**Background**

We are a small firm that builds research machines to order. A university laboratory studies how kangaroos travel and wants a one-legged hopping robot with a hip, a knee, an ankle and a tail. The laboratory already has a boom that keeps the machine upright in one vertical plane, a hydraulic pump and a low-voltage supply. One machine is needed.

**Goals**

- The leg returns part of each landing's energy.
- Working ranges: hip 20 to 50 degrees forward, knee 15 to 70 degrees bent, ankle 50 to 105 degrees folded, tail 20 degrees up and down.
- Every joint can turn at 500 degrees a second.
- It bears 550 N at the toe in an ordinary landing. It survives 720 N in a hard one, and a joint stopped in mid swing.
- No part needs changing more often than every 30,000 hops.
- It reports joint angles, the drive force at each joint, and touchdown. Control runs at 400 Hz or faster.
- Price about 60,000 euros, without pump and boom.

**Constraints**

- At most 18 kg without tether, hoses, harness and oil.
- At most 1.4 m long with the tail straight out, 0.4 m wide, and 1.25 m high with the leg extended.
- The boom's flange goes on the left side: a 16 mm pilot and four M6 screws on 50 x 26 mm. The boom brings three sensor signals.
- The tether brings oil at 210 bar, on 7/16-20 swivels for a 37 degree flare, and 18 V at no more than 1 A.
- It is used indoors on a dusty floor, and will fall on its nose and its back.
- A stop button must take away drive power until someone restarts the machine.
- Our machine and welding shop has a mill with 450 mm of travel; only a router reaches further. Our coiler winds springs with closed ends or hooks, nothing else.

# The design

**What a landing asks of the joints**

The worst ankle case is a level foot. With 250 mm from ankle to toe, 550 N gives 138 N m and 720 N gives 180 N m. In a deep crouch (hip 45, knee 76, ankle 112 degrees, nose 11 degrees down) the toe stands about 60 mm behind the knee, so the knee needs 33 N m. The hip's need depends on how far ahead the toe lands: 140 N m holds 550 N at 255 mm.

**1. Oil, because the tether has no electrical power to give**

A geared motor giving 140 N m at 500 degrees a second delivers 1.2 kW, or 68 A at 18 V. The tether gives 1 A. Oil at 210 bar is there already, so each joint gets a hydraulic cylinder and a bought servovalve.

**2. One cylinder for four joints**

The price allows one cylinder to be developed, not four. A 16.5 mm bore with a 9.5 mm through rod has 143 mm2 on both sides, hence 3.0 kN at 21 MPa.

- Hip and tail levers are 52 mm: 140 to 155 N m over their ranges.
- The knee's lever is 30 mm: 67 to 89 N m.
- The ankle's drum has a 50.8 mm radius: 152 N m.

The stroke is 62 mm. The hip uses 36, the tail 44 and the knee 33; the ankle sets the length, with 59 mm for 46 to 112 degrees. At the valve's 5 l/min the rod moves at 585 mm/s, which is at least 640 degrees a second at every joint.

The block is anodised 7075 with a reamed bore. Bronze glands guide the rod, so the piston runs clear of the bore. A wiper in each gland keeps the floor's dust out.

**3. A shut valve must brake, not lock**

A joint whose valve closes in mid swing would trap its oil. Two relief valves in each block let oil cross between the chambers, and pass full flow at 250 bar. That caps the force at 3.57 kN: 185 N m at hip and tail, 106 at the knee, 181 at the ankle, or about 720 N at the toe.

**4. A spring between piston and heel**

A rigid rod to the heel would send each landing into the oil and return nothing. Instead the ankle cylinder sits behind the shin and pulls a coil spring of 61 N/mm, then a tendon over the heel drum. At 550 N the tendon carries 2.7 kN and the spring stretches about 44 mm. It stores some 60 J, a 0.4 m rise for 15 kg.

The ends decide the spring. A hook in this 7 mm wire would see about 1,570 MPa, close to the wire's strength of some 1,600, and our coiler makes no other end that pulls. So a plain-ended spring is bought and two coils at each end are screwed onto grooved plugs. The coils then see about 850 MPa. A shoulder screw inside stops the stretch at 48 mm and holds the ankle if the wire breaks.

The tendon is two falls of 3.2 mm cable with 1.8 kN each at relief pressure. It only pulls, so two latex tubes fold the foot. At 56 degrees each has stretched from 60 to about 144 mm and pulls 34 N; on a 58 mm lever the pair gives 4 N m.

Two pairs of saddle bars clamp the cylinder to the shin. Four M5 screws at 6 kN, two faces and a friction of 0.13 hold about 6 kN on the tubes. The cradle's one face on the rear bars holds only 3.1 kN, below the 3.57 kN at relief, so it needs dowels through both bars of each pair, which aren't in the model yet.

**5. Leg links of welded tube**

A one-piece shin would be about 490 mm long, beyond the mill. The shin is therefore a pair of 19.05 x 4.76 mm tubes, 60 mm apart, TIG welded into milled end blocks, all in 6061. The thigh is built likewise from the same tube. The cylinder's parts fit between the tubes. The pivots are finished after welding, so distortion does not reach the bearings.

As welded, 6061 yields at about 110 MPa. With the knee at relief pressure and no moment at the ankle, the shin's upper weld sees 106 N m x 403/440 = 97 N m; on 1,270 mm3 that is 76 MPa. A full 181 N m at the ankle, acting the same way, raises it to 112 N m and 88 MPa. The foot is one tube of 28.6 x 6.35 mm: 720 N x 194 mm on 2,070 mm3 gives 67 MPa. Its end is also pressed 36 mm into the foot block, to relieve the weld's root. Gussets stiffen the thigh tubes toward the hip.

**6. Leg and tail side by side on the hip axis**

A tail pivot of its own would need another cross member and lengthen the body. On a shared axis, one strut with two hangers serves both. The leg lies 42 mm left of centre and the tail 57.5 mm right, each midway between its two bearings. Leg and tail have separate 12 mm shafts.

All four pivots use sealed 6001 bearings. At worst each carries (3.57 + 0.72)/2 = 2.1 kN, against a static rating near 2.4 kN.

The tail is a 7075 tube with two 0.4 kg masses near its tip. Four holes let them move, which trims its inertia between about 0.36 and 0.44 kg m2. Where its sleeve ends, 155 N m at the hip has become 133 N m, or 245 MPa. No weld in 6061 would bear that, so the tube is bonded into its hub and cross-bolted. A stop at 185 N m makes it 292 MPa, against a yield near 500.

**7. A frame of two flat bars**

A tray milled from one piece would not fit the mill. Two 474 mm rails of 44.45 x 9.5 mm bar carry the cylinder forces lengthwise between the hip and an anchor plate. Only their bearing seats and dowel slots are cut on the router. Dowels fix the positions and take the shear. The left rail has the boom's pilot and threads.

**8. Falls, sensing and stopping**

A foam bumper covers the nose, and two flat-bar hoops guard the electronics, one at each end of their deck, which sits on rubber. The leads set the hoops' height, since they arch about 19 mm above the heat sinks. Hoops some 30 mm shorter would clear the sinks by 7 mm, but a fall on the back would press the leads in by up to 13 mm. At 270 mm behind and 280 mm in front, the line between the hoops' tops passes about 12 mm over the nearest lead.

Potentiometers read the four joints. Pairs of pressure transducers give force at hip, knee and tail. The ankle has none: rod position and ankle angle together give the spring's stretch, hence its force, up to its stop at about 3 kN. The toe pad sinks 1 mm against a 21 N spring and closes a switch on the way.

The stop loop holds a relay that feeds the valve drivers and keeps the pump's contactor closed. Only the start button picks it up again.

**Making**

- Rails: sawn from flat bar, seats routed, holes drilled in a jig.
- End blocks, hubs, brackets and cylinder blocks: milled.
- Leg tubes: sawn, welded in jigs, weld toes dressed.
- Rods: ground, chromed shafting, with only the ends turned.
- Gussets, cleat and sensor brackets: laser-cut.
- Bought: valves, sensors, bearings, seals, tendon spring and hose ends.

**Assembly and service**

1. Weld the links, finish their pivots, and bond the tail.
2. Build the four cylinders on the bench.
3. Pin the foot to the shin, clamp on the ankle drive, pin the shin to the thigh and fit the knee's cylinder.
4. Dowel the frame together, hang the leg's hub and the tail on the hip axis, screw the leg to its hub, and pin the hip and tail cylinders.
5. Add oil blocks and hoses, swage the tendon to length, then fit guards, deck and harness.
6. Bleed the oil, null the valves, and set the potentiometers.

The thigh unbolts from its hub with four M6 screws, so the leg comes off whole once its hoses and leads are undone.

**Check against the brief**

- Energy return: met by the spring; the share returned is to be tested.
- Ranges: met, with hip 15 to 55, knee 11 to 78, ankle 46 to 112 unloaded, tail 25 each way.
- 500 degrees a second: met for one joint at rated flow. Four at once need about 14 l/min through one DN5 hose, about 12 m/s, so combined speed is to be tested, as is folding the ankle by rubber.
- 550 N landing: met while the toe stays within 120 mm of the knee and 255 mm of the hip, measured level; the ankle holds 608 N with its piston still. When it moves and the valve takes a third of the pressure, thrust with a level foot falls to about 405 N.
- 720 N and a stopped swing: met for the shin and foot welds worked above, missed at the cradle until it is dowelled. The thigh's welds are still to be worked out, with hip and knee torque opposed; then to be tested as a whole.
- 30,000 hops: to be tested. The spring has a finite life and is to be changed every 50,000; the shin and foot welds are estimated at 0.7 to 2 million. Inspect their toes between runs. The lives of the tail tube, at 245 MPa, and of the tendon must be worked out before release.
- Sensing and control: sensing is met, with four inputs left for the boom's three signals, except for the ankle's force past the spring's stop, which needs two transducers in the plugged gauge ports and one more input; control at 400 Hz is to be tested.
- Mass: estimated at 14 to 15 kg; met on paper, to be weighed.
- Size: met, about 1.19 m long, 0.34 m wide over the lead loops, 1.12 m high.
- Boom, tether and stop: met at the interfaces; the electronics draw about 0.35 A. The nearest lead passes about 25 mm from the boom's axis, in front of a flange screw, so the leads there must be tied aside when the boom goes on.
- Falls: to be tested. On its back the machine lies on the hoops, and the leads have about 12 mm before a bent hoop lets the floor reach them; how far a fall bends the hoops is to be calculated first.
- Dust: wipers and sealed bearings keep it from cylinders and pivots; the boards lie open and must be coated.
- Price: not costed; bought parts and shop hours must be priced before release. The common cylinder, the common bearings and welded stock tube serve it.
- The off-centre leg puts 550 N x 42 mm = 23 N m of roll into the boom. It comes from the shared hip axis. Whether the boom bears it, and 30 N m in a hard landing, is open and must be asked of the laboratory.

design.py (build123d, millimetres) builds the pieces and their assembly, and ends with product, the parts list, where each made piece names the folder of its shop programs. Its other words: bodies: what moves as one, the first standing still; joins: how the copies of a body hold; joints: a tree, each at 0 in the pose drawn; stops: copies that meet at the end of a range; loops: pins that close a linkage; couples: gears, screws, belts and cables; followers: pushed along until they touch; springs: their two ends; cables: drawn only; order: each copy with the way it comes from, and how far; show: about six seconds of the product at work; yearly: how many are made in a year; spec: the ratings, loads, sizes and flows of such a product; drives: what moves each axis; tools: tool points with their payload; balances: it walks, flies, swims or balances. Part 1 of 4:

FILE: design.py
"""A one-legged hydraulic hopper with hip, knee, ankle and tail. +x is rearward, +y its right."""

import functools
import math
from collections import defaultdict, namedtuple
from contextlib import contextmanager

from build123d import *


INCH = 25.4
ALUMINIUM, ROD_STEEL = "aluminium 6061-T6", "hardened shaft steel"

# Links and pose
THIGH, SHIN, FOOT, TAIL = 220, 440, 250, 725
PITCH, HIP_POSE, KNEE_POSE, ANKLE_POSE, TAIL_POSE = 11, 33, 41, 56, 24
HIP_LIMITS, KNEE_LIMITS, ANKLE_LIMITS, TAIL_LIMITS = (15, 55), (11, 78), (46, 115), (-25, 25)
LEG_Y, TAIL_Y = -42, 57.5
LEVER = 52

# Frame
RAIL_T, RAIL_H, RAIL_FRONT, RAIL_REAR = 3 / 8 * INCH, 1.75 * INCH, -392, 82
INNER = 90
OUTER, RAIL_TOP, RAIL_MID = INNER + RAIL_T, RAIL_H / 2, INNER + RAIL_T / 2
STRUT_T, STRUT_H, STRUT_REAR, STRUT_Z, STRUT_RELIEF = 1.5 * INCH, INCH, -44, 3, (17, 7)
STRUT_SCREWS, STRUT_DOWELS, HANGER_SCREWS = (-58, -68.5), (-49, -77.5), (STRUT_Z - 7.5, STRUT_Z + 7.5)
PLATE_T, PLATE_FRONT, PLATE_REAR, PLATE_SCREWS, PLATE_DOWEL, LIP_T, LIP_FROM = 0.5 * INCH, -339, -273, (-318, -299, -280), -308.5, 0.25 * INCH, 78
# Dowels locate the frame and the leg, and carry the cylinders' 3000 N; the second of a pair goes into a slot
DOWEL_D, DOWEL_L, SHORT_DOWEL_D, SHORT_DOWEL_L, TIGHT, FREE, SLOT_PLAY = 6, 20, 5, 16, -0.03, 0.02, 0.75
NOSE_T, NOSE_H, NOSE_SCREWS = 0.5 * INCH, 1.5 * INCH, (-10, 10)
HANGER_R, HANGER_Y = 20, (6, 6 + 2 * RAIL_T)  # the faces toward the hubs
ANCHOR_X, ANCHOR_Z, ANCHOR_BASE, ANCHOR_SCREWS = -296, 53, 12.5, (-11, 11)
Hoop = namedtuple("Hoop", "x z lean length")
REAR_HOOP, FRONT_HOOP = Hoop(29, -15, 43, 270), Hoop(-333, -16, -24.5, 280)  # the line between their tops passes over the boards' leads
HOOP_W, HOOP_T, HOOP_R, HOOP_SCREWS, HOOP_SPARE_D = INCH, 4.76, 16, (9, 28), 5
DECK_FRONT, DECK_REAR, DECK_HALF, DECK_Z, DECK_T, DECK_EAR = -392, 63, 99, 124, 6, 11
MOUNT_D, MOUNT_T, MOUNT_FREE, MOUNT_SLEEVE, MOUNT_WASHER = 19, 6, 7, 6, 1.2  # a sleeve takes the screw, and the rubbers are squeezed from 7 to 6
POST_TOP = DECK_Z - MOUNT_T - MOUNT_WASHER
REAR_POST_X, FRONT_POST_X, FRONT_POST_Y, FRONT_POST_SCREWS = 54, -382, 48, (-334, -324)
DECK_MOUNTS = [(x, side * y) for x, y in ((REAR_POST_X, RAIL_MID), (FRONT_POST_X, FRONT_POST_Y)) for side in (-1, 1)]
OIL_X, OIL_Y, OIL_Z, OIL_SIZE, OIL_POST_X = -62, 86, 100, (50, 32, 28), 10
OIL_PAD_T = DECK_Z - OIL_Z - OIL_SIZE[2] / 2
OIL_POST, OIL_POST_D, OIL_POST_WALL = OIL_Z - OIL_SIZE[2] / 2 - RAIL_TOP, 0.625 * INCH, 4.76
OIL_BOLT = (OIL_POST_X, RAIL_MID - OIL_Y)
BUMPER_X, BUMPER_D, BUMPER_BORE, BUMPER_HALF, BUMPER_SLIT = -385, 84, 2.625 * INCH, 108, 46
TIE_HOLES = (-115, -215)
BOOM_X, BOOM_PILOT, BOOM_SCREWS = -120, 16, [(x, z) for x in (-25, 25) for z in (-13, 13)]  # the boom's flange: a pilot and four M6 in the left rail
WAIST_D, TIES, TIE_W, TIE_T = 75, (-66, 0, 66), 3.6, 1.2

# Boards
BOARD_T = 1.6
LOWER_BOARD, LOWER_AT, LOWER_LIFT = (226, 180), (-225, 0), 25
UPPER_BOARD, UPPER_AT, UPPER_LIFT = (244, 100), (-222, -8), 20
LOWER_POSTS = [(LOWER_AT[0] + x, LOWER_AT[1] + y) for x in (-107, 107) for y in (-84, 84)] + [(-228.5, -84), (-238, 84)]
UPPER_POSTS = [(UPPER_AT[0] + x, UPPER_AT[1] + y) for x, y in ((-98, -45), (0, -45), (98, -45), (-98, 45), (98, 45))]
LOWER_Z = DECK_Z + DECK_T + LOWER_LIFT
UPPER_Z = LOWER_Z + BOARD_T + UPPER_LIFT
SINKS, SINK_W, SINK_H, SINK_T, SINK_HOLE = ((-208, 66), (-160, 66)), 45, 30, 2, 15
TAB_T, TAB_TO_LEGS, LEGS = 1.3, 16.66, (-2.54, 0, 2.54)  # TO-220, lying on its tab
PLUG_ROWS, PLUG_FIRST, PLUG_STEP, PLUG_H = (-82, -68), -134, -21, 16
PLUG_USES = ("hip pot", "knee valve", "knee gauge", "knee gauge", "knee pot", "ankle sensor", "ankle valve", "ankle pot", "toe switch",
             "hip gauge", "hip gauge", "hip valve", "hip sensor", "tail gauge", "tail gauge", "tail pot", "tail valve")
# All sensors' plugs have one pin-out. A valve's plug is a way wider, with its coil on the outer pins, which a sensor's socket can't both reach
PLUG_PITCH, SENSOR_WAYS, VALVE_WAYS = 2.54, 4, 5
PLUGS = [(PLUG_FIRST + k * PLUG_STEP, y) for k in range(9) for y in PLUG_ROWS][:len(PLUG_USES)]
TERMINALS, TERMINAL_Y = (-319.5, -300, -270.5), 83  # supply, stop circuit, boom
LOWER_TOP, STACK_AT, STACK_PINS, STACK_SOCKET = LOWER_Z + BOARD_T, (-222, 30), 20, 8.5

# Pivots: sealed 6001 bearings on 12 mm shafts
SHAFT_D, BEARING_D, BEARING_W, RING_D, SHOULDER_D = 12, 28, 8, 16.5, 24
SHAFT_FLAT, FLAT_L, HUB_D, HUB_PLAY, SPACER_D, SPACER_FLANGE = 5.5, 34, 24, 0.4, BEARING_D - 0.4, 4
POT_D, POT_H, POT_SHAFT, POT_BUSH, POT_NUT, POT_REACH, POT_FLAT = 36, 18, 6.35, 6, 2.5, 12.5, 2.9
POT_GAP, STUB_L, COUPLING_D, COUPLING_L, COUPLING_SCREWS = POT_REACH + 1, 6.5, 13, 13, (-3.5, 3.5)
COUPLING_AT = (POT_GAP - POT_REACH) / 2
CUP_D, CUP_H, CUP_FLANGE, CUP_LIP, CUP_FLOOR, CUP_SCREWS = 29, 19, 41, 2.5, 3.5, (-17.5, 17.5)
FORK_HALF, FORK_GAP, GAP_R, BOSS_HALF, NECK, SHOULDER_T = 44, 26, 0.12 * INCH, 25, 14.5, 2  # the neck leaves a land of 4.9 mm for a tube's weld
KEEPER_Z, BRACKET_Z, BRACKET_Y, BRACKET_T, COLLAR_L = 17.5, 24, 57, 3.04, 9
LEG_POT_Y = BRACKET_Y + BRACKET_T + POT_NUT

# Leg and tail
TUBE_D, LEG_WALL, TAIL_WALL, TUBE_Y, SOCKET, SOCKET_PLAY = 0.75 * INCH, 4.76, INCH / 8, 30, 12, 0.1  # walls
FOOT_TUBE_D, FOOT_WALL, PLUG_SEAT = 1.125 * INCH, INCH / 4, 0.875 * INCH  # wall
HUB_ANGLE, HUB_HALF, HUB_TOP, HUB_FOOT = 30, 19, 12, -25
HUB_SCREWS, HUB_DOWELS = [(x, y) for x in (-12, 12) for y in (-16, 16)], (-16, 16)
THIGH_FACE, KNEE_ANCHOR, KNEE_PIN, ARM_FOOT, ARM_ELBOW = 58, (60, 35), (21, -21), 34, (64, -14)
Fork = namedtuple("Fork", "bridge top ear")
KNEE_FORK, ANKLE_FORK, LEVER_ROOM = Fork(18, 35, 19), Fork(34, 49, 20), 11
GUSSET_T, GUSSET_HEAD, WELD_ROOM, THIGH_TIE_AT = 4.76, 32, 7, 143
GUSSET_TIP = THIGH - KNEE_FORK.top - WELD_ROOM
BROW = ((-17, 34), (-29.5, 40.1), (-27, 49))  # its underside lies flat on the foot's pad a degree past full fold
SHIN_BAR, SHIN_FACE, SHIN_SCREWS = 20, 37, (-12, 0, 12)
FOOT_FACE, FOOT_NECK, FOOT_BOSS, STOP_PAD, FOLD_PAD_AT, HEEL_PAD_AT = 56, 17, 41, (20, 15, 6), 36, 41.5
FOOT_SEAT, FOOT_SOCKET = 28, 36  # the tube's turned end is pressed in, so that the socket takes the bending off the weld's root
DRUM_R, DRUM_RIM, DRUM_W, DRUM_GROOVE, DRUM_SECTOR = 2 * INCH, 53, INCH, 22, (30, 113)
RUN_OUT_AT, RUN_OUT_R, RUN_OUT_SWEEP = 94, 32, 30  # the groove's floor curves away at the drum's end, so that the tendon leaves it without a kink at full fold
DRUM_HOLE, DRUM_HOLE_AT, DRUM_RECESS, DRUM_RECESS_CORNERS = 16, (35, 68), 4, ((26, 80), (26, 52), (41, 42), (41, 86))  # radius and angle
TENDON_D, TENDON_Y, CLEAT_T, CLEAT_SCREWS, TENDON_SLEEVES, TENDON_TAIL = 3.2, 5, 4.76, (27, 40), (0, 24), 36
CLAMPS, CLAMP_W, CLAMP_BACK, CLAMP_SCREWS = (217, 258), 14, 14, (-16, 16)
TOE_TILT, TOE_D, TOE_TOP, TOE_RIM, TOE_R, TOE_AXIS, TOE_FLAT = 50, 41, 22, 4, 17, 4, 13
PLUG_L, PLUG_SCREWS, TOE_SCREWS_AT, TOE_SCREWS, TOE_LEAD_D, TOE_SLEEVE = 18, (-6.5, 6.5), 8, (45, 135, 225, 315), 5, 8
# The pad sits on a plunger, which sinks from 21 N, closes the switch half way and then lands on the block's floor
PLUNGER_D, PLUNGER_T, PLUNGER_BOSS, PLUNGER_POCKET, TOE_FLOOR, TOE_TRAVEL, TOE_KEEPERS, TOE_KEEPER_Z = 30, 7, (18, 4), (14, 9), 2.5, 1, (60, 180, 300), -1
PLUNGER_TOP = TOE_FLOOR - TOE_TRAVEL
PAD_BASE, TOE_SPRING_SEAT = PLUNGER_T - PLUNGER_TOP, PLUNGER_TOP - PLUNGER_POCKET[1]
TOE_SPRING_D, TOE_SPRING_WIRE, TOE_SPRING_COILS, TOE_SPRING_L, TOE_SPRING_FREE = 13, 1.2, 3, TOE_FLOOR - TOE_SPRING_SEAT, 15
SWITCH_D, SWITCH_H, SWITCH_SEAT, BUTTON_OUT = 8, 11, 3, 2
FOOT_TUBE = FOOT - TOE_FLAT - FOOT_FACE + FOOT_SOCKET
LEAD_HOLE, GROMMET_D = 74, 6
KNOT_AT, FOOT_KNOT_AT, KNOT_R, LATEX_D = 318, 71, 7, 6.4
SHIN_TIES, LEFT_SHIN_TIES, FOOT_TIES = (105, 150, 237, 285), (300, 372), (63.5, 78.5)
TAIL_FACE, TAIL_FLOOR, SLEEVE_D, SLEEVE_WALL, SLEEVE_END, MASS_D, MASS_L = 45, 17, 0.875 * INCH, 1.5, 100, 47, 35
MASS_SCREW, MASS_STATIONS = 25, [TAIL - (k + 0.5) * MASS_L for k in range(4)]  # each mass's screw passes a hole in the near wall and bears on the far one
TAIL_HALF, SNOUT_D, SNOUT_END, SLEEVE_SEAT, TAIL_BOLT = 16, 30, 75, 22.5, 30

# Cylinders: 143 mm2 of piston give 3000 N at 21 MPa
BORE, ROD_D, BAR = 16.5, 3 / 8 * INCH, 210
BLOCK_END, BLOCK_HALF, BLOCK_TOP = 52, 0.625 * INCH, 0.75 * INCH
GLAND_T, GLAND_L, PISTON_L, PISTON_D = 3, 15, 12, 16.2  # the rod carries the piston clear of the bore
# The seals that slide are rings of filled PTFE, each pressed on by an O-ring under it; a wiper in each gland keeps grit out
SEAL_W, SEAL_ROOT, PISTON_RING_T, ROD_SEAL_D, ROD_RING_T, WIPER_D = 2, 12, 1, 12.6, 0.3, 0.5 * INCH
RING_W = SEAL_W - 0.1
PILOT_D, PILOT_L, PISTON_STUD = 6.5, PISTON_L + 3, 10  # the front rod's pilot centres the piston and the rear rod
GLAND_SEAL, ROD_SEAL, WIPER = -3.5, -5.5, 0.5
BACK_UP_W = 1  # a PTFE ring on the dry side of the gland's O-ring shuts the gap round the spigot
GLAND_BORE, GLAND_ROOT, GLAND_DEPTH, BORE_LEAD = 17.5, 15, 16, 1.9  # wider than the bore to beyond the ports, so that their edges miss the piston's seal; a 15 degree cone leads it in
GLAND_SCREWS = [(y, z) for y in (-12, 12) for z in (-12, 12)]
# Two galleries run the block's length and meet the riser of each chamber. Each feeds one chamber from its valve port; in its other half a relief valve lets the other chamber's oil cross
GALLERY_Y, GALLERY_Z, GALLERY_D, RISER_D, FEED_Y, GAUGE_X, EXPANDER_D, EXPANDER_L = 4.2, 13.5, 4.5, 6.5, 2, 39.5, 5, 5.5
# The relief valves open at 230 bar and pass the rated speed's 5 l/min at 250, which is 3570 N: 185 N m at hip and tail, 106 at the knee and 181 at the ankle
RELIEF_BAR, FULL_FLOW_BAR, RELIEF_VALVE_D, RELIEF_VALVE_L, RELIEF_VALVE_AT = 230, 250, 3 / 16 * INCH, 18, 10
VALVE_PORT, VALVE_PORT_D = 6.1, 3.8  # ISO 10372 size 01
VALVE_SCREWS = [(x, y) for x in (-13.1, 13.1) for y in (-11.9, 11.9)]
PORTS_END, PORTS_T, PORTS_Z, VALVE_H = 29, 0.625 * INCH, 8.6, 30
# Each stud is drawn tight against its shoulder with 5 N m, so that its rounded relief feels 50 of the 175 MPa that reverse at each stroke
FRONT_ROD, REAR_ROD, ANKLE_REAR_ROD, ROD_STUD, EXTENSION, EXTENSION_FLATS, STOP_L, RELIEF_R = 84, 87, 81, 11, 32.5, 12, 7, 0.5
# A buffer on each side of the rod's collar meets the yoke just past the joint's range, and gives 4 mm at full force; the knee's collar has a skirt for its short stroke
BUFFER_D, BUFFER_BORE, BUFFER_L, KNEE_SKIRT, KNEE_SLEEVES = 0.625 * INCH, 9.2, 11, 11.5, (16, 6)
YOKE_EYE, YOKE_WINDOW, YOKE_W, YOKE_FLANGE, YOKE_FORK, ROD_FORK, BALL_W = 90, 80, 16, 6, 30.2, 20.2, 9
ROD_END_L, ROD_SLOT, SLOT_FLOOR, BUSH_D, BUSH_L = 30, BALL_W + 3.3, LEVER - 17, 8, (ROD_FORK - BALL_W) / 2 - 0.05
GAUGE_D, GAUGE_H, ROD_BUMPER, BUMPER_GROOVES, BUMPER_GROOVE_W = 35, 30, (20, 13.5, 10), (2.6, 6.3), 1.1
SENSOR_Z, SENSOR_D, SENSOR_L, SENSOR_CLAMPS, SENSOR_SCREWS, ARM_T = -26, 9.5, 90, (-25, 25), (-11.5, 11.5), 3.04
ARM_AT, ARM_ROOT, ARM_PLAY = 1.5, 10, 0.06  # the sensor's arm rides in a groove, so the rod may turn without loading the core
BONDED_T = 1  # the seal under a gauge port's plug keeps the plug's tip outside the bore, so that the piston runs on to the gland's nose
GLAND_FACE = BLOCK_END + GLAND_T
SHOULDER = PISTON_L / 2 + FRONT_ROD

# Ankle drive, along its cylinder's axis from the middle of the block. The block sits low on the shin, so that its rear rod clears the knee's rod end
TENDON_TILT, TANGENT, ANKLE_PISTON, ANKLE_STROKE = 4, 288, -20, 30  # the tendon is so long that the stroke lets the unloaded foot fold from 45 to 112 degrees
SPRING_D, SPRING_WIRE, SPRING_COILS, SPRING_PITCH, SPRING_TOP = 38, 7, 13.5, 7.2, 86
COIL_GRIP, LOCK_ANGLE, LOCK_SEAT = 0.3, 30, 18.4  # the plugs open the end coils by 0.3 mm, and a screw pins each tip of the wire, where it carries no load
COIL_THREAD_D, COIL_THREAD_L, COIL_ROOT_D, COIL_ROOT_W = 27.5, 2 * SPRING_PITCH, SPRING_D - 2 * SPRING_WIRE + COIL_GRIP, 3
SPRING_L = SPRING_COILS * SPRING_PITCH + 2 * COIL_THREAD_L
SPRING_FREE, SPRING_TRAVEL = SPRING_L - 1, 48
EYE_THREAD, EYE_THREAD_L, KEEPER_L, KEEPER_BORE = 16, 16, 60, 13.5
PLUG_HEAD, PLUG_HEAD_D, PLUG_FLATS, PLUG_FLATS_L, PLUG_MOUTH = 7, 24, 22, 5, (16.5, 10)
THIMBLE_R, THIMBLE_RIM, THIMBLE_T, THIMBLE_AT, THIMBLE_PIN_L = 8.2, 11.5, 5, 8, 20  # inside the last coils, it stays clear of the heel drum at full fold
FORK_FLOOR, FORK_BOSS, FORK_BOSS_D, FORK_END = THIMBLE_AT - THIMBLE_RIM - 0.5, 17, 22, 17.5
CRADLE_END, CRADLE_HALF, CRADLE_FLOOR, SPRING_ROOM = 118, 23, 16, 19.6

# Hose fittings: M10 x 1 studs in ports to ISO 9974-1, 7/16-20 nipples with a 37 degree flare
PORT_STUD_L, PORT_DEPTH = 8, 9.5
NIPPLE_D, NIPPLE_L, ELBOW_AT, ELBOW_REACH = 11.1, 8, 15, 22
ADAPTORS = {"Port adaptor": 15, "Long port adaptor": 38}  # the long one brings its hose's nut out past the cylinder block, where a spanner goes on
FERRULE_END, BEND_REACH, BEND_LEG, HOSE_D = 33, 35, 62, 9.5

X, Y, Z = Vector(1, 0, 0), Vector(0, 1, 0), Vector(0, 0, 1)
UP = (Align.CENTER, Align.CENTER, Align.MIN)
COARSE = {3: 0.5, 4: 0.7, 5: 0.8, 6: 1}
CLEAR = {3: 3.4, 4: 4.5, 5: 5.5, 6: 6.6}
DRILL_POINT, LEAD_IN = 118, 0.4


# ---------------------------------------------------------------- modelling aids

Round = namedtuple("Round", "u v r")
Bore = namedtuple("Bore", "kind at along d depth pitch blind lead run_out")
features = {}


def piece(make):
    """Builds a piece once, and keeps with it its holes and its shape before them."""
    @functools.cache
    @functools.wraps(make)
    def made(*sizes):
        features.clear()
        part = make(*sizes)
        part.bores, part.blank, part.profile = features.get("bores", []), features.get("blank", part), features.get("profile")
        return part
    return made


def polar(r, degrees):
    return r * math.cos(math.radians(degrees)), r * math.sin(math.radians(degrees))


def outline(*nodes):
    """A flat face, anticlockwise through corners (u, v), filleted corners (u, v, radius) and Rounds about a centre."""
    centres = [Vector(n[0], n[1]) for n in nodes]
    radii = [n.r if isinstance(n, Round) else 0 for n in nodes]
    spans = [b - a for a, b in zip(centres, centres[1:] + centres[:1])]
    headings = [math.degrees(math.atan2(s.Y, s.X) + math.asin((r - q) / s.length)) for s, r, q in zip(spans, radii, radii[1:] + radii[:1])]
    way = lambda degrees: Vector(*polar(1, degrees))
    corners = []
    for k, (node, centre) in enumerate(zip(nodes, centres)):
        before, after = headings[k - 1], headings[k]
        if isinstance(node, Round):
            corners.append((centre + way(before - 90) * node.r, centre + way(after - 90) * node.r))
        else:
            reach = node[2] * abs(math.tan(math.radians(after - before) / 2)) if len(node) > 2 else 0
            corners.append((centre - way(before) * reach, centre + way(after) * reach))
    edges = []
    for k, (start, end) in enumerate(corners):
        if (end - start).length > 1e-6:
            edges.append(Edge.make_tangent_arc(start, way(headings[k - 1]), end))
        edges.append(Edge.make_line(end, corners[(k + 1) % len(nodes)][0]))
    return Face(Wire(edges))


def rectangle(u0, u1, v0, v1, r=0):
    return outline(*((u, v, r) for u, v in ((u0, v0), (u1, v0), (u1, v1), (u0, v1))))


def disc(d, u=0, v=0):
    return Face(Wire.make_circle(d / 2, Plane((u, v, 0))))


def across(face, y0, y1, mode=Mode.ADD):
    """Extrudes a face drawn in (x, z) from y0 to y1."""
    extrude(Plane.XZ.offset(-y0) * face, y1 - y0, dir=Y, mode=mode)


def lengthwise(face, x0, x1, mode=Mode.ADD):
    """Extrudes a face drawn in (y, z) from x0 to x1."""
    extrude(Plane.YZ.offset(x0) * face, x1 - x0, dir=X, mode=mode)


def upright(face, z0, z1, mode=Mode.ADD):
    """Extrudes a face drawn in (x, y) from z0 to z1."""
    extrude(Plane.XY.offset(z0) * face, z1 - z0, dir=Z, mode=mode)


def slot(d, u, v, along):
    """A dowel's slot about (u, v), with play along the given direction."""
    return outline(*(Round(u + way * along[0] * SLOT_PLAY, v + way * along[1] * SLOT_PLAY, d / 2) for way in (-1, 1)))


def turned(*points, mode=Mode.ADD):
    """Revolves a section of (radius, z) points about z; a third size rounds that corner."""
    features.setdefault("profile", tuple(point[:2] for point in points))
    revolve(Plane.XZ * outline(*points), Axis.Z, mode=mode)


def stud(d, length, shoulder, way, pitch=0):
    """The section of a threaded stud from its shoulder to its tip: rounded relief, thread and chamfer."""
    pitch = pitch or COARSE[d]
    root = d / 2 - 0.65 * pitch
    corners = ((root, 0, RELIEF_R), (root, 2 * pitch, RELIEF_R), (d / 2, 2 * pitch), (d / 2, length - 0.7 * pitch), (d / 2 - 0.7 * pitch, length), (0, length))
    return [(r, shoulder + way * z, *radius) for r, z, *radius in corners]


def groove(r, root, near, far):
    return [(r, near), (root, near), (root, far), (r, far)]


def holes(part, kind, d, depth, along, points, pitch=0, blind=False, lead=0, run_out=1):
    """Holes of one kind: drill, tap, ream, flat (a flat floor) or seat (bored), with a lead-in at the mouth if asked. A blind one ends in the drill's point."""
    features.setdefault("blank", part.part)
    pitch = pitch or (COARSE[d] if kind == "tap" else 0)
    undersize, run_out = (0.25, run_out) if kind == "ream" else (pitch, 2 * pitch)
    r, core, floor = d / 2, (d - undersize) / 2, depth + run_out * blind
    section = [(0, 0), (r + lead, 0), *([(r, lead)] if lead else []), (r, depth)]
    if floor > depth:
        section += [(core, depth), (core, floor)]
    section.append((0, floor + blind * core / math.tan(math.radians(DRILL_POINT / 2))))
    cutter = Solid.revolve(Plane.XZ * Face(Wire.make_polygon(section)), 360, Axis.Z)
    features.setdefault("bores", []).extend(Bore(kind, Vector(p), Vector(along).normalized(), d, depth, pitch, blind, lead, run_out) for p in points)
    add([cutter.moved(Plane(p, z_dir=along).location) for p in points], mode=Mode.SUBTRACT)


def spot(frame, *point):
    return (frame * Pos(*point)).position


def heading(frame, way):
    return spot(frame, *way) - frame.position


def toward(at, way, x=None):
    """A place whose +z points along way, and its +x as nearly along x as it can."""
    way = Vector(way).normalized()
    return Plane(origin=at, x_dir=None if x is None else Vector(x) - way * way.dot(Vector(x)), z_dir=way).location


def hoop_frame(hoop):
    return Pos(hoop.x, 0, hoop.z) * Rot(0, hoop.lean, 0)


HUB_IN_THIGH = Rot(0, -HUB_ANGLE, 0)
ANKLE_CYLINDER_IN_SHIN = Pos(0, 0, -SHIN) * Rot(0, 90 - TENDON_TILT, 0) * Rot(180, 0, 0) * Pos(-TANGENT, 0, -DRUM_R)
CLEAT_IN_FOOT = Rot(0, -DRUM_SECTOR[0], 0) * Pos(0, 0, -CLEAT_T)
FOOT_IN_TOE = Pos(0, 0, TOE_AXIS) * Rot(0, TOE_TILT, 0)
HOOP_HOLES = [spot(hoop_frame(hoop), 0, 0, s) for hoop in (REAR_HOOP, FRONT_HOOP) for s in HOOP_SCREWS]
STRUT_HOLES = [(x, STRUT_Z) for x in STRUT_SCREWS]
NOSE_HOLES = [(RAIL_FRONT + NOSE_T / 2, z) for z in NOSE_SCREWS]
HANGER_MIDS, DOWEL_HALF = (HANGER_Y[0] + RAIL_T / 2, HANGER_Y[1] - RAIL_T / 2), SHORT_DOWEL_L / 2
HANGER_HOLES = [(y, z) for y in HANGER_MIDS for z in HANGER_SCREWS]
on_hub = lambda x, z: tuple(spot(HUB_IN_THIGH, x, 0, z))[::2]
SLOPE_FOOT, SLOPE_HEAD = (NECK, -THIGH_FACE), on_hub(24, -40)  # the thigh block's underside, behind the tubes
on_slope = lambda s: tuple(Vector(SLOPE_FOOT) + (Vector(SLOPE_HEAD) - Vector(SLOPE_FOOT)).normalized() * s)[:2]


# ---------------------------------------------------------------- frame

def rail(side):
    inner, outer = side * INNER, side * OUTER
    with BuildPart() as p:
        across(rectangle(RAIL_FRONT, RAIL_REAR, -RAIL_TOP, RAIL_TOP), min(inner, outer), max(inner, outer))
        across(slot(SHORT_DOWEL_D + FREE, STRUT_DOWELS[1], STRUT_Z, (1, 0)), min(inner, outer), max(inner, outer), Mode.SUBTRACT)
        holes(p, "drill", SHOULDER_D, RAIL_T, Y * side, [(0, inner, 0)])
        holes(p, "seat", BEARING_D, BEARING_W, Y * side, [(0, inner, 0)], lead=LEAD_IN)
        holes(p, "tap", 3, RAIL_T, Y * side, [(0, inner, z) for z in CUP_SCREWS])
        holes(p, "drill", CLEAR[6], RAIL_T, Y * side, [(x, inner, z) for x, z in STRUT_HOLES])
        holes(p, "ream", SHORT_DOWEL_D + FREE, RAIL_T, Y * side, [(STRUT_DOWELS[0], inner, STRUT_Z)])
        holes(p, "drill", CLEAR[5], RAIL_T, Y * side, [(x, inner, z) for x, z in NOSE_HOLES])
        holes(p, "tap", 6, RAIL_T, Y * side, [(h.X, inner, h.Z) for h in HOOP_HOLES])
        holes(p, "drill", CLEAR[6], RAIL_T, Y * side, [(x, inner, 0) for x in TIE_HOLES[side < 0:]])  # for cable ties
        holes(p, "tap", 5, 9.5, -Z, [(x, side * RAIL_MID, RAIL_TOP) for x in (REAR_POST_X, OIL_X)], blind=True)
        holes(p, "tap", 5, 11.5, -Z, [(x, side * RAIL_MID, RAIL_TOP) for x in PLATE_SCREWS], blind=True)
        holes(p, "ream", SHORT_DOWEL_D + FREE, 11, -Z, [(PLATE_DOWEL, side * RAIL_MID, RAIL_TOP)], blind=True, run_out=0)
        if side < 0:
            holes(p, "ream", BOOM_PILOT, RAIL_T, Y * side, [(BOOM_X, inner, 0)])
            holes(p, "tap", 6, RAIL_T, Y * side, [(BOOM_X + x, inner, z) for x, z in BOOM_SCREWS])
    return p.part


@piece
def make_left_rail():
    return rail(-1)


@piece
def make_right_rail():
    return rail(1)


@piece
def make_hip_strut():
    with BuildPart() as p:
        across(rectangle(STRUT_REAR - STRUT_T, STRUT_REAR, STRUT_Z - STRUT_H / 2, STRUT_Z + STRUT_H / 2), -INNER, INNER)
        low, (wide, high) = STRUT_Z - STRUT_H / 2, STRUT_RELIEF  # room for the thigh block to 66 degrees
        upright(outline((STRUT_REAR - wide, -INNER), (STRUT_REAR, -INNER), (STRUT_REAR, HANGER_Y[0] - 2), (STRUT_REAR - wide, HANGER_Y[0] - 2, 6)), low, low + high, Mode.SUBTRACT)
        holes(p, "drill", CLEAR[5], STRUT_T, -X, [(STRUT_REAR, y, z) for y, z in HANGER_HOLES])
        holes(p, "ream", SHORT_DOWEL_D + FREE, DOWEL_HALF + 1, -X, [(STRUT_REAR, y, STRUT_Z) for y in HANGER_MIDS], blind=True)
        for side in (-1, 1):
            holes(p, "tap", 6, 13, Y * -side, [(x, side * INNER, z) for x, z in STRUT_HOLES], blind=True)
            holes(p, "ream", SHORT_DOWEL_D + TIGHT, DOWEL_HALF + 1, Y * -side, [(x, side * INNER, STRUT_Z) for x in STRUT_DOWELS], blind=True, run_out=0)
    return p.part


@piece
def make_anchor_plate():  # its lips lie on the rails
    with BuildPart() as p:
        upright(rectangle(PLATE_FRONT, PLATE_REAR, 0.5 - INNER, INNER - 0.5), RAIL_TOP - PLATE_T, RAIL_TOP)
        for y in (-OUTER, LIP_FROM):
            upright(rectangle(PLATE_FRONT, PLATE_REAR, y, y + OUTER - LIP_FROM), RAIL_TOP, RAIL_TOP + LIP_T)
        upright(rectangle(PLATE_FRONT + 13, PLATE_REAR - 13, -20, 34, 8), RAIL_TOP - PLATE_T, RAIL_TOP, Mode.SUBTRACT)
        holes(p, "drill", CLEAR[6], PLATE_T, -Z, [(ANCHOR_X + x, y, RAIL_TOP) for x in ANCHOR_SCREWS for y in (LEG_Y, TAIL_Y)])
        holes(p, "ream", DOWEL_D + FREE, PLATE_T, -Z, [(ANCHOR_X, y, RAIL_TOP) for y in (LEG_Y, TAIL_Y)])
        holes(p, "drill", CLEAR[4], PLATE_T, -Z, [(x, side * FRONT_POST_Y, RAIL_TOP) for x in FRONT_POST_SCREWS for side in (-1, 1)])
        holes(p, "drill", CLEAR[5], LIP_T, -Z, [(x, side * RAIL_MID, RAIL_TOP + LIP_T) for x in PLATE_SCREWS for side in (-1, 1)])
        holes(p, "ream", SHORT_DOWEL_D + TIGHT, LIP_T, -Z, [(PLATE_DOWEL, side * RAIL_MID, RAIL_TOP + LIP_T) for side in (-1, 1)])
    return p.part


@piece
def make_nose_plate():
    with BuildPart() as p:
        across(rectangle(RAIL_FRONT, RAIL_FRONT + NOSE_T, -NOSE_H / 2, NOSE_H / 2), -INNER, INNER)
        for side in (-1, 1):
            holes(p, "tap", 5, 12.5, Y * -side, [(x, side * INNER, z) for x, z in NOSE_HOLES], blind=True)
    return p.part


def hanger(side):
    face, back = 0, side * RAIL_T
    with BuildPart() as p:
        across(outline((STRUT_REAR, STRUT_Z + STRUT_H / 2), (STRUT_REAR, STRUT_Z - STRUT_H / 2), Round(0, 0, HANGER_R)), min(face, back), max(face, back))
        holes(p, "drill", SHOULDER_D, RAIL_T, Y * side, [(0, face, 0)])
        holes(p, "seat", BEARING_D, BEARING_W, Y * side, [(0, face, 0)], lead=LEAD_IN)
        holes(p, "tap", 5, 13, X, [(STRUT_REAR, back / 2, z) for z in HANGER_SCREWS], blind=True)
        holes(p, "ream", SHORT_DOWEL_D + TIGHT, DOWEL_HALF + 1, X, [(STRUT_REAR, back / 2, STRUT_Z)], blind=True)
    return p.part


@piece
def make_hip_hanger():
    return hanger(1)


@piece
def make_tail_hanger():
    return hanger(-1)


@piece
def make_anchor_bracket():
    height, base = ANCHOR_Z - RAIL_TOP, ANCHOR_BASE
    with BuildPart() as p:
        across(outline((-18, 0), (18, 0), (18, base), Round(0, height, 10), (-18, base)), -YOKE_FORK / 2, YOKE_FORK / 2)
        across(rectangle(-18, 18, base, height + 10), -YOKE_W / 2 - 0.15, YOKE_W / 2 + 0.15, Mode.SUBTRACT)
        holes(p, "ream", 8, YOKE_FORK, Y, [(0, -YOKE_FORK / 2, height)], lead=LEAD_IN)
        holes(p, "tap", 6, base, -Z, [(x, 0, base) for x in ANCHOR_SCREWS])
        holes(p, "ream", DOWEL_D + TIGHT, base, -Z, [(0, 0, base)])
    return p.part


def hoop(length, spare_hole=False):
    arch = lambda half, top, r: outline((half, 0), (half, top, r), (-half, top, r), (-half, 0))
    with BuildPart() as p:
        lengthwise(arch(OUTER + HOOP_T, length, HOOP_R + HOOP_T), -HOOP_W / 2, HOOP_W / 2)
        lengthwise(arch(OUTER, length - HOOP_T, HOOP_R), -HOOP_W / 2, HOOP_W / 2, Mode.SUBTRACT)
        for side in (-1, 1):
            holes(p, "drill", CLEAR[6], HOOP_T, Y * side, [(0, side * OUTER, s) for s in HOOP_SCREWS])
            if spare_hole:
                holes(p, "drill", HOOP_SPARE_D, HOOP_T, Y * side, [(0, side * OUTER, sum(HOOP_SCREWS) / 2)])
    return p.part


@piece
def make_rear_hoop():
    return hoop(REAR_HOOP.length, spare_hole=True)


@piece
def make_front_hoop():
    return hoop(FRONT_HOOP.length)


@piece
def make_rear_post():
    height = POST_TOP - RAIL_TOP
    with BuildPart() as p:
        turned((0, height), (RAIL_T / 2, height), (RAIL_T / 2, 0), *stud(5, 8, 0, -1))
        holes(p, "tap", 4, 13, -Z, [(0, 0, height)], blind=True)
        holes(p, "drill", 3, RAIL_T, -Y, [(0, RAIL_T / 2, height - 22)])  # for a tommy bar
    return p.part


@piece
def make_front_post():
    front, rear, knee, head = FRONT_POST_SCREWS[0] - 5, FRONT_POST_SCREWS[1] + 5, RAIL_TOP + 14, POST_TOP - 13
    with BuildPart() as p:
        across(outline((front, RAIL_TOP), (rear, RAIL_TOP), (rear, knee), (FRONT_POST_X + 10, head, 6), (FRONT_POST_X + 10, POST_TOP),
                       (FRONT_POST_X - 10, POST_TOP), (FRONT_POST_X - 10, head), (front, knee, 6)), -12, 12)
        for y in (-12, 5):
            across(rectangle(FRONT_POST_X - 10, rear, RAIL_TOP, head + 3), y, y + 7, Mode.SUBTRACT)
        holes(p, "tap", 4, 9, Z, [(x, 0, RAIL_TOP) for x in FRONT_POST_SCREWS], blind=True)
        holes(p, "tap", 4, 12.5, -Z, [(FRONT_POST_X, 0, POST_TOP)], blind=True)
    return p.part


def washer_of(outside, bore, thickness):
    with BuildPart() as p:
        Cylinder(outside / 2, thickness, align=UP)
        Cylinder(bore / 2, thickness, align=UP, mode=Mode.SUBTRACT)
    return p.part


@piece
def make_deck_rubber():
    return washer_of(MOUNT_D, MOUNT_SLEEVE, MOUNT_FREE)


@piece
def make_deck():
    with BuildPart() as p:
        with BuildSketch():
            add(rectangle(DECK_FRONT, DECK_REAR, -DECK_HALF, DECK_HALF))
            with Locations(*DECK_MOUNTS[:2]):  # ears under the rear rubbers
                Circle(DECK_EAR)
            fillet([v for v in vertices() if v.X > 0], 4)
        extrude(amount=DECK_T)
        holes(p, "drill", MOUNT_SLEEVE + 0.5, DECK_T, -Z, [(x, y, DECK_T) for x, y in DECK_MOUNTS])
        holes(p, "drill", CLEAR[3], DECK_T, -Z, [(x, y, DECK_T) for x, y in LOWER_POSTS])
    return p.part


@piece
def make_oil_block():
    length, width, height = OIL_SIZE
    with BuildPart() as p:
        Box(*OIL_SIZE)
        holes(p, "drill", 5, length, X, [(-length / 2, 0, 0)])
        for end in (-1, 1):  # oil ports M10 x 1, ISO 9974-1
            holes(p, "tap", 10, PORT_DEPTH, X * -end, [(end * length / 2, 0, 0)], pitch=1, blind=True)
        holes(p, "drill", 5, width, Y, [(0, -width / 2, 0)])
        for end in (-1, 1):
            holes(p, "tap", 10, PORT_DEPTH, Y * -end, [(0, end * width / 2, 0)], pitch=1, blind=True)
        holes(p, "drill", CLEAR[5], height, Z, [(*OIL_BOLT, -height / 2)])
    return p.part


@piece
def make_oil_post():
    return washer_of(OIL_POST_D, OIL_POST_D - 2 * OIL_POST_WALL, OIL_POST)


@piece
def make_oil_pad():
    with BuildPart() as p:
        Box(*OIL_SIZE[:2], OIL_PAD_T, align=UP)
        upright(disc(9, *OIL_BOLT), 0, OIL_PAD_T, Mode.SUBTRACT)  # for the screw's head
    return p.part


@piece
def make_bumper_core():
    with BuildPart() as p:
        Cylinder(BUMPER_BORE / 2, 2 * BUMPER_HALF)
        upright(rectangle(RAIL_FRONT - BUMPER_X, BUMPER_D, -RAIL_TOP, BUMPER_D), -BUMPER_HALF, BUMPER_HALF, Mode.SUBTRACT)
        upright(rectangle(20, BUMPER_D, -BUMPER_D, 0), -BUMPER_HALF, BUMPER_HALF, Mode.SUBTRACT)
    return p.part


def bumper_bulges():
    """The sleeve's outline between its ties, as (radius, z) of start, crown and end."""
    waist, crown, land = WAIST_D / 2, BUMPER_D / 2, TIE_W / 2 + 0.5
    between = [((waist, a + land), (crown, (a + b) / 2), (waist, b - land)) for a, b in zip(TIES, TIES[1:])]
    end = ((waist, TIES[-1] + land), (crown - 1, TIES[-1] + 20), (crown, BUMPER_HALF))
    return [tuple((r, -z) for r, z in end[::-1]), *between, end]


@piece
def make_bumper_sleeve():
    bulges = bumper_bulges()
    with BuildPart() as p:
        with BuildSketch(Plane.XZ):
            with BuildLine():
                for bulge in bulges:
                    ThreePointArc(*bulge)
                for a, b in zip(bulges, bulges[1:]):
                    Line(a[-1], b[0])
                Polyline(bulges[-1][-1], (BUMPER_BORE / 2, BUMPER_HALF), (BUMPER_BORE / 2, -BUMPER_HALF), bulges[0][0])
            make_face()
        revolve(axis=Axis.Z)
        upright(rectangle(0, BUMPER_D, -BUMPER_SLIT / 2, BUMPER_SLIT / 2), -BUMPER_HALF, BUMPER_HALF, Mode.SUBTRACT)
        for z in (-BUMPER_HALF, OUTER - 1):  # room for the hoop's feet
            upright(rectangle(6, BUMPER_D, 0, BUMPER_D), z, z + BUMPER_HALF - OUTER + 1, Mode.SUBTRACT)
    return p.part


def board(size, centre, *patterns):
    with BuildPart() as p:
        Box(*size, BOARD_T, align=UP)
        for d, points in patterns:
            with Locations(*((x - centre[0], y - centre[1]) for x, y in points)):
                Cylinder(d / 2, BOARD_T, align=UP, mode=Mode.SUBTRACT)
    return p.part


SINK_SCREWS = [(x + way * SINK_HOLE, y) for x, y in SINKS for way in (-1, 1)]
SINK_PINS = [(x + SINK_HOLE - TAB_TO_LEGS, y + leg) for x, y in SINKS for leg in LEGS]


@piece
def make_interface_board():
    return board(LOWER_BOARD, LOWER_AT, (3.2, LOWER_POSTS + UPPER_POSTS + SINK_SCREWS), (1.1, SINK_PINS))


@piece
def make_processor_board():
    return board(UPPER_BOARD, UPPER_AT, (3.2, UPPER_POSTS))


# ---------------------------------------------------------------- pivots

def shaft(length, flat_at):
    r, stub = SHAFT_D / 2, POT_SHAFT / 2
    with BuildPart() as p:
        turned((0, 0), (stub - 0.4, 0), (stub, 0.4), (stub, STUB_L), (r - 1, STUB_L), (r, STUB_L + 1), (r, length - 0.5), (r - 0.5, length), (0, length))
        across(rectangle(SHAFT_FLAT, r, flat_at - FLAT_L / 2, flat_at + FLAT_L / 2), -r, r, Mode.SUBTRACT)
        across(rectangle(POT_FLAT, r, 0, STUB_L - 1), -r, r, Mode.SUBTRACT)
    return p.part


HIP_POT_Y = OUTER + CUP_H + POT_NUT
LEG_SHAFT = (LEG_POT_Y - POT_GAP + FORK_HALF + COLLAR_L, LEG_POT_Y - POT_GAP)
HIP_SHAFT = (HIP_POT_Y - POT_GAP + HANGER_Y[0] + BEARING_W, HIP_POT_Y - POT_GAP + LEG_Y)
TAIL_SHAFT = (HIP_POT_Y - POT_GAP - HANGER_Y[1] + BEARING_W, HIP_POT_Y - POT_GAP - TAIL_Y)
RIGHT_SPACER = FORK_HALF - SHOULDER_T - BEARING_W - BOSS_HALF
LEFT_SPACER = FORK_HALF - BEARING_W - BOSS_HALF


@piece
def make_leg_shaft():
    return shaft(*LEG_SHAFT)


@piece
def make_hip_shaft():
    return shaft(*HIP_SHAFT)


@piece
def make_tail_shaft():
    return shaft(*TAIL_SHAFT)


def spacer(length):  # its flange centres it in the fork's bore until the shaft comes
    r = SPACER_D / 2
    with BuildPart() as p:
        turned((0, 0), (r, 0), (r, SPACER_FLANGE - 0.5), (r - 0.5, SPACER_FLANGE), (RING_D / 2, SPACER_FLANGE), (RING_D / 2, length), (0, length))
        holes(p, "drill", SHAFT_D + 0.1, length, -Z, [(0, 0, length)])
    return p.part


@piece
def make_short_spacer():
    return spacer(RIGHT_SPACER)


@piece
def make_long_spacer():
    return spacer(LEFT_SPACER)


@piece
def make_shaft_collar():
    with BuildPart() as p:
        turned((0, 0), (RING_D / 2, 0), (RING_D / 2, 1.5), (10, 1.5), (10, COLLAR_L - 0.8), (9.2, COLLAR_L), (0, COLLAR_L))
        holes(p, "ream", SHAFT_D + 0.03, COLLAR_L, Z, [(0, 0, 0)])
        holes(p, "tap", 4, 5, -X, [(10, 0, 5)])
    return p.part


@piece
def make_pot_cup():
    floor = CUP_H - CUP_FLOOR
    with BuildPart() as p:
        turned((0, 0), (CUP_FLANGE / 2, 0), (CUP_FLANGE / 2, CUP_LIP), (CUP_D / 2, CUP_LIP), (CUP_D / 2, CUP_H), (0, CUP_H))
        holes(p, "flat", SHOULDER_D, floor, Z, [(0, 0, 0)])
        holes(p, "tap", 10, CUP_FLOOR, Z, [(0, 0, floor)], pitch=0.75)
        holes(p, "drill", CLEAR[3], CUP_LIP, Z, [(0, y, 0) for y in CUP_SCREWS])
        for angle in (HUB_ANGLE - HIP_POSE, 180 + TAIL_POSE):  # for the coupling's set screws and their key, on the hip and on the tail
            holes(p, "drill", 4, 4.5, polar(-1, angle), [(*polar(CUP_D / 2, angle), CUP_H + POT_NUT - POT_GAP + COUPLING_AT + z) for z in COUPLING_SCREWS])
    return p.part


@piece
def make_pot_bracket():
    with BuildPart() as p:
        upright(outline(Round(0, 0, 11), Round(0, BRACKET_Z, 6.5)), 0, BRACKET_T)
        upright(disc(CLEAR[4], 0, BRACKET_Z), 0, BRACKET_T, Mode.SUBTRACT)
        holes(p, "tap", 10, BRACKET_T, -Z, [(0, 0, BRACKET_T)], pitch=0.75)
    return p.part


# ---------------------------------------------------------------- hip, thigh, shin, foot, tail

def lever(*root):
    """The upright fork that takes a rod end."""
    across(outline(*root, Round(0, LEVER, 9.5)), -ROD_FORK / 2, ROD_FORK / 2)
    across(rectangle(-HUB_HALF, HUB_HALF, SLOT_FLOOR, LEVER + 10), -ROD_SLOT / 2, ROD_SLOT / 2, Mode.SUBTRACT)


@piece
def make_lever_bush():  # pressed into each ear of a lever, it stands up to the rod end's ball
    r = (BUSH_D - TIGHT) / 2
    with BuildPart() as p:
        turned((0, 0), (r, 0), (r, BUSH_L - 0.3), (r - 0.3, BUSH_L), (0, BUSH_L))
        holes(p, "ream", 6 + FREE, BUSH_L, -Z, [(0, 0, BUSH_L)])
    return p.part


def hub_ends(half):
    across(disc(HUB_D), 2 - half, half - 2)
    across(disc(RING_D), -half, half)  # it goes between the inner rings with play; the rail's bearing locates the shaft, and the hanger's lets it slide


HIP_HUB_HALF, TAIL_HUB_HALF = (INNER + HANGER_Y[0] - HUB_PLAY) / 2, (INNER - HANGER_Y[1] - HUB_PLAY) / 2


@piece
def make_hip_hub():
    with BuildPart() as p:
        across(rectangle(-HUB_HALF, HUB_HALF, HUB_FOOT, HUB_TOP), -23, 23)
        hub_ends(HIP_HUB_HALF)
        lever((-HUB_HALF, HUB_TOP), (HUB_HALF, HUB_TOP))
        upright(slot(SHORT_DOWEL_D + FREE, 0, HUB_DOWELS[1], (0, 1)), HUB_FOOT, HUB_FOOT + DOWEL_HALF + 1, Mode.SUBTRACT)
        holes(p, "ream", SHORT_DOWEL_D + FREE, DOWEL_HALF + 1, Z, [(0, HUB_DOWELS[0], HUB_FOOT)], blind=True)
        holes(p, "ream", SHAFT_D + 0.03, 2 * HIP_HUB_HALF, Y, [(0, -HIP_HUB_HALF, 0)], lead=LEAD_IN)
        holes(p, "ream", BUSH_D, ROD_FORK, Y, [(0, -ROD_FORK / 2, LEVER)], lead=LEAD_IN)
        holes(p, "drill", CLEAR[6], HUB_TOP - HUB_FOOT, Z, [(x, y, HUB_FOOT) for x, y in HUB_SCREWS])
        holes(p, "tap", 6, HUB_HALF - 5, -X, [(HUB_HALF, 0, 0)])
    return p.part


def sockets(face, way):
    for y in (-TUBE_Y, TUBE_Y):
        upright(disc(TUBE_D + SOCKET_PLAY, 0, y), min(face, face + way * SOCKET), max(face, face + way * SOCKET), Mode.SUBTRACT)

@piece
def make_thigh_block():  # its arms reach round behind the knee cylinder's line, and are 19 mm deep at their root, where 3000 N give 60 MPa
    front = (-NECK + HUB_FOOT * math.sin(math.radians(HUB_ANGLE))) / math.cos(math.radians(HUB_ANGLE))
    with BuildPart() as p:
        across(outline((-NECK, -THIGH_FACE), SLOPE_FOOT, SLOPE_HEAD, on_hub(24, HUB_FOOT), on_hub(front, HUB_FOOT)), -FORK_HALF, FORK_HALF)
        across(outline(SLOPE_FOOT, (*on_slope(ARM_FOOT), 8), (*ARM_ELBOW, 10), Round(*KNEE_ANCHOR, 10), (*on_hub(30, HUB_FOOT), 6), on_hub(0, HUB_FOOT)), -YOKE_FORK / 2, YOKE_FORK / 2)
        across(rectangle(33, 80, -THIGH_FACE, 50), -YOKE_W / 2 - 0.15, YOKE_W / 2 + 0.15, Mode.SUBTRACT)
        lengthwise(disc(39, 0, -64.5), -NECK, 40, Mode.SUBTRACT)  # room for the knee's upper transducer
        sockets(-THIGH_FACE, 1)
        holes(p, "ream", 8, YOKE_FORK, Y, [(KNEE_ANCHOR[0], -YOKE_FORK / 2, KNEE_ANCHOR[1])], lead=LEAD_IN)
        holes(p, "tap", 6, 14.5, heading(HUB_IN_THIGH, -Z), [spot(HUB_IN_THIGH, x, y, HUB_FOOT) for x, y in HUB_SCREWS], blind=True)
        holes(p, "ream", SHORT_DOWEL_D + TIGHT, DOWEL_HALF + 1, heading(HUB_IN_THIGH, -Z), [spot(HUB_IN_THIGH, 0, y, HUB_FOOT) for y in HUB_DOWELS], blind=True, run_out=0)
    return p.part


@piece
def make_thigh_gusset():  # behind each tube, from the knee fork's weld up to the block's sloping underside, tapered as the bending grows
    with BuildPart() as p:
        upright(outline((TUBE_D / 2, -THIGH_FACE - WELD_ROOM), (TUBE_D / 2, -GUSSET_TIP), (TUBE_D / 2 + 3, -GUSSET_TIP), on_slope(GUSSET_HEAD), on_slope(WELD_ROOM)), 0, GUSSET_T)
    return p.part


def tube(d, wall, length, vent=None, bolt=None, stations=()):
    with BuildPart() as p:
        Cylinder(d / 2, length, align=UP)
        Cylinder(d / 2 - wall, length, align=UP, mode=Mode.SUBTRACT)
        if vent:  # lets the air out while it is welded, at the side, where bending puts no stress
            holes(p, "drill", 3, wall + 1, -Y, [(0, d / 2, vent)])
        if bolt:
            holes(p, "drill", 4.2, d, -Y, [(0, d / 2, bolt)])
        if stations:
            holes(p, "drill", 6.2, wall + 1, -X, [(d / 2, 0, z) for z in stations])
    return p.part


THIGH_TUBE = THIGH - THIGH_FACE - KNEE_FORK.top + 2 * SOCKET
SHIN_TUBE = SHIN - SHIN_FACE - ANKLE_FORK.top + 2 * SOCKET


@piece
def make_thigh_tube():
    return tube(TUBE_D, LEG_WALL, THIGH_TUBE, THIGH_TUBE / 2)


@piece
def make_shin_tube():
    return tube(TUBE_D, LEG_WALL, SHIN_TUBE, 40)


def fork(sizes, ear):
    with BuildPart() as p:
        across(outline((NECK, sizes.top), (-NECK, sizes.top), (-NECK, sizes.ear + 4, 6), *ear, (NECK, sizes.ear + 4, 6)), -FORK_HALF, FORK_HALF)
        lengthwise(outline((-FORK_GAP, -40), (FORK_GAP, -40), (FORK_GAP, sizes.bridge, GAP_R), (-FORK_GAP, sizes.bridge, GAP_R)), -25, 25, Mode.SUBTRACT)
        for side in (-1, 1):
            corners = [(x * side, y * side) for x, y in ((NECK, FORK_HALF - 5), (NECK, FORK_HALF), (NECK - 5, FORK_HALF))]
            for flip in (-1, 1):
                upright(Face(Wire.make_polygon([(x * flip, y) for x, y in corners])), sizes.top - 6, sizes.top, Mode.SUBTRACT)
        across(disc(10, 0, BRACKET_Z), FORK_HALF, BRACKET_Y)
        if sizes is ANKLE_FORK:
            across(outline((NECK, sizes.bridge), (NECK, sizes.top), *BROW[::-1]), -10, 10)
        else:
            upright(rectangle(LEVER_ROOM, 2 * NECK, -NECK, NECK, 6), sizes.bridge, sizes.top, Mode.SUBTRACT)  # the bent knee's lever and rod end swing in here
        sockets(sizes.top, -1)
        holes(p, "drill", SHOULDER_D, 2 * FORK_HALF, Y, [(0, -FORK_HALF, 0)])
        holes(p, "seat", BEARING_D, 2 * FORK_HALF - SHOULDER_T, Y, [(0, -FORK_HALF, 0)], lead=LEAD_IN)
        holes(p, "tap", 4, 8.5, Y, [(0, -FORK_HALF, KEEPER_Z)], blind=True)
        holes(p, "tap", 4, 8.5, -Y, [(0, BRACKET_Y, BRACKET_Z)], blind=True)
        if sizes is ANKLE_FORK:
            holes(p, "drill", 4, 2 * NECK, -X, [(NECK, y, (sizes.bridge + sizes.top) / 2) for y in (-16, 16)])  # for cable ties
    return p.part


@piece
def make_knee_fork():
    return fork(KNEE_FORK, [Round(0, 0, KNEE_FORK.ear)])


@piece
def make_ankle_fork():
    return fork(ANKLE_FORK, [Round(0, 0, ANKLE_FORK.ear), Round(0, -26, 9), Round(0, 0, ANKLE_FORK.ear)])


@piece
def make_shin_block():
    half = FORK_HALF - 1
    with BuildPart() as p:
        across(outline((-NECK, -SHIN_BAR), (NECK, -SHIN_BAR), (NECK, NECK, 13), (-NECK, NECK, 13)), -BOSS_HALF, BOSS_HALF)
        upright(outline((NECK, 7 - half), (NECK, half - 7), (NECK - 7, half), (7 - NECK, half), (-NECK, half - 7), (-NECK, 7 - half), (7 - NECK, -half), (NECK - 7, -half)), -SHIN_FACE, -SHIN_BAR)
        across(outline((0, 0), (0, -SHIN_FACE), (NECK, -SHIN_FACE), (NECK, -28.5, 4), Round(*KNEE_PIN, 7.5), (NECK, -7, 4), (NECK, 0)), -ROD_FORK / 2, ROD_FORK / 2)
        across(rectangle(11, 30, -SHIN_FACE, NECK), -ROD_SLOT / 2, ROD_SLOT / 2, Mode.SUBTRACT)
        sockets(-SHIN_FACE, 1)
        holes(p, "ream", SHAFT_D + 0.03, 2 * BOSS_HALF, Y, [(0, -BOSS_HALF, 0)], lead=LEAD_IN)
        holes(p, "ream", BUSH_D, ROD_FORK, Y, [(KNEE_PIN[0], -ROD_FORK / 2, KNEE_PIN[1])], lead=LEAD_IN)
        holes(p, "tap", 6, NECK - 5, X, [(-NECK, y, 0) for y in SHIN_SCREWS])
    return p.part


def drum_sector():
    low, high = DRUM_SECTOR
    at_stop = lambda z: tuple(spot(Rot(0, 1 - ANKLE_LIMITS[0], 0), NECK + STOP_PAD[2], 0, z))[::2]  # its end lies flat on the fork's pad a degree past full extension
    with BuildSketch() as sketch:
        Circle(DRUM_RIM)
        add(outline((0, 0), polar(2 * DRUM_RIM, low), polar(2 * DRUM_RIM, (low + high) / 2), at_stop(2 * DRUM_RIM), at_stop(32)), mode=Mode.INTERSECT)
        Circle(FOOT_NECK)
        fillet([v for v in sketch.vertices() if abs(Vector(v).length - FOOT_NECK) < 0.01 and v.Y > 1], 3.5)
    return sketch.sketch.face()


def drum_groove():
    beyond = DRUM_RIM + 1
    with BuildSketch() as sketch:
        with BuildLine():
            floor = CenterArc((0, 0), DRUM_R - TENDON_D / 2, 0, RUN_OUT_AT)
            run_out = JernArc(floor @ 1, floor % 1, RUN_OUT_R, RUN_OUT_SWEEP)
            Polyline(run_out @ 1, (-beyond, beyond), (beyond, beyond), (beyond, 0), floor @ 0)
        make_face()
    return sketch.sketch.face()


@piece
def make_foot_block():  # its boss leaves a land of 6.2 mm all round for a weld with a 4.5 mm leg
    sector, channel, boss, floor, web = drum_sector(), drum_groove(), FOOT_BOSS / 2, FOOT_SOCKET - FOOT_FACE, DRUM_W / 2 - DRUM_RECESS
    seat_end, hole = -FOLD_PAD_AT - STOP_PAD[0] / 2 - 1.5, polar(*DRUM_HOLE_AT)
    corners = [Round(*polar(*corner), 4) for corner in DRUM_RECESS_CORNERS]
    recess = outline(*corners[:3], Round(*hole, DRUM_HOLE / 2 + 2), corners[3])
    with BuildPart() as p:
        across(outline((-boss, -FOOT_FACE), (boss, -FOOT_FACE), (boss, floor), Round(0, 0, FOOT_NECK), (-FOOT_NECK, seat_end, 3.5), (-boss, seat_end - boss + FOOT_NECK)), -boss, boss)
        upright(rectangle(-boss - 1, boss + 1, -boss - 1, boss + 1) - disc(FOOT_BOSS), -FOOT_FACE, floor, Mode.SUBTRACT)
        across(disc(HUB_D), -BOSS_HALF, BOSS_HALF)
        across(sector, -DRUM_W / 2, DRUM_W / 2)
        across(channel, -DRUM_GROOVE / 2, DRUM_GROOVE / 2, Mode.SUBTRACT)
        for y in (-DRUM_W / 2, web):
            across(recess, y, y + DRUM_RECESS, Mode.SUBTRACT)
        holes(p, "seat", FOOT_SEAT, FOOT_SOCKET, Z, [(0, 0, -FOOT_FACE)], lead=LEAD_IN)
        holes(p, "ream", SHAFT_D + 0.03, 2 * BOSS_HALF, Y, [(0, -BOSS_HALF, 0)], lead=LEAD_IN)
        holes(p, "drill", DRUM_HOLE, 2 * web, Y, [(hole[0], -web, hole[1])])
        holes(p, "tap", 6, FOOT_NECK - 5, X, [(-FOOT_NECK, 0, 0)])
        holes(p, "tap", 4, 9, heading(CLEAT_IN_FOOT, Z), [spot(CLEAT_IN_FOOT, r, 0, CLEAT_T) for r in CLEAT_SCREWS], blind=True)
    return p.part


@piece
def make_tendon_cleat():
    with BuildPart() as p:
        upright(rectangle(CLEAT_SCREWS[0] - 6, DRUM_R + 6, -11, 11, 2), 0, CLEAT_T)
        holes(p, "drill", CLEAR[4], CLEAT_T, -Z, [(r, 0, CLEAT_T) for r in CLEAT_SCREWS])
        holes(p, "drill", TENDON_D + 0.3, CLEAT_T, -Z, [(DRUM_R, y, CLEAT_T) for y in (-TENDON_Y, TENDON_Y)])
    return p.part


@piece
def make_stop_pad():
    with BuildPart() as p:
        Box(*STOP_PAD, align=UP)
    return p.part


@piece
def make_foot_tube():
    r, spigot, mouth = FOOT_TUBE_D / 2, (FOOT_SEAT - TIGHT) / 2, FOOT_TUBE - FOOT_SOCKET
    with BuildPart() as p:
        turned((0, 0), (r, 0), (r, mouth - 1), (spigot, mouth), (spigot, FOOT_TUBE - 1), (spigot - 0.5, FOOT_TUBE), (0, FOOT_TUBE))
        Cylinder(r - FOOT_WALL, FOOT_TUBE, align=UP, mode=Mode.SUBTRACT)
        holes(p, "drill", PLUG_SEAT, PLUG_L + 5, Z, [(0, 0, 0)], blind=True)
        for angle in TOE_SCREWS:
            holes(p, "drill", CLEAR[3], r - PLUG_SEAT / 2 + 1, polar(-1, angle), [(*polar(r, angle), TOE_SCREWS_AT)])
        holes(p, "drill", GROMMET_D, FOOT_WALL + 1, -Y, [(0, r, FOOT_TUBE - LEAD_HOLE)])  # the toe switch's lead
    return p.part
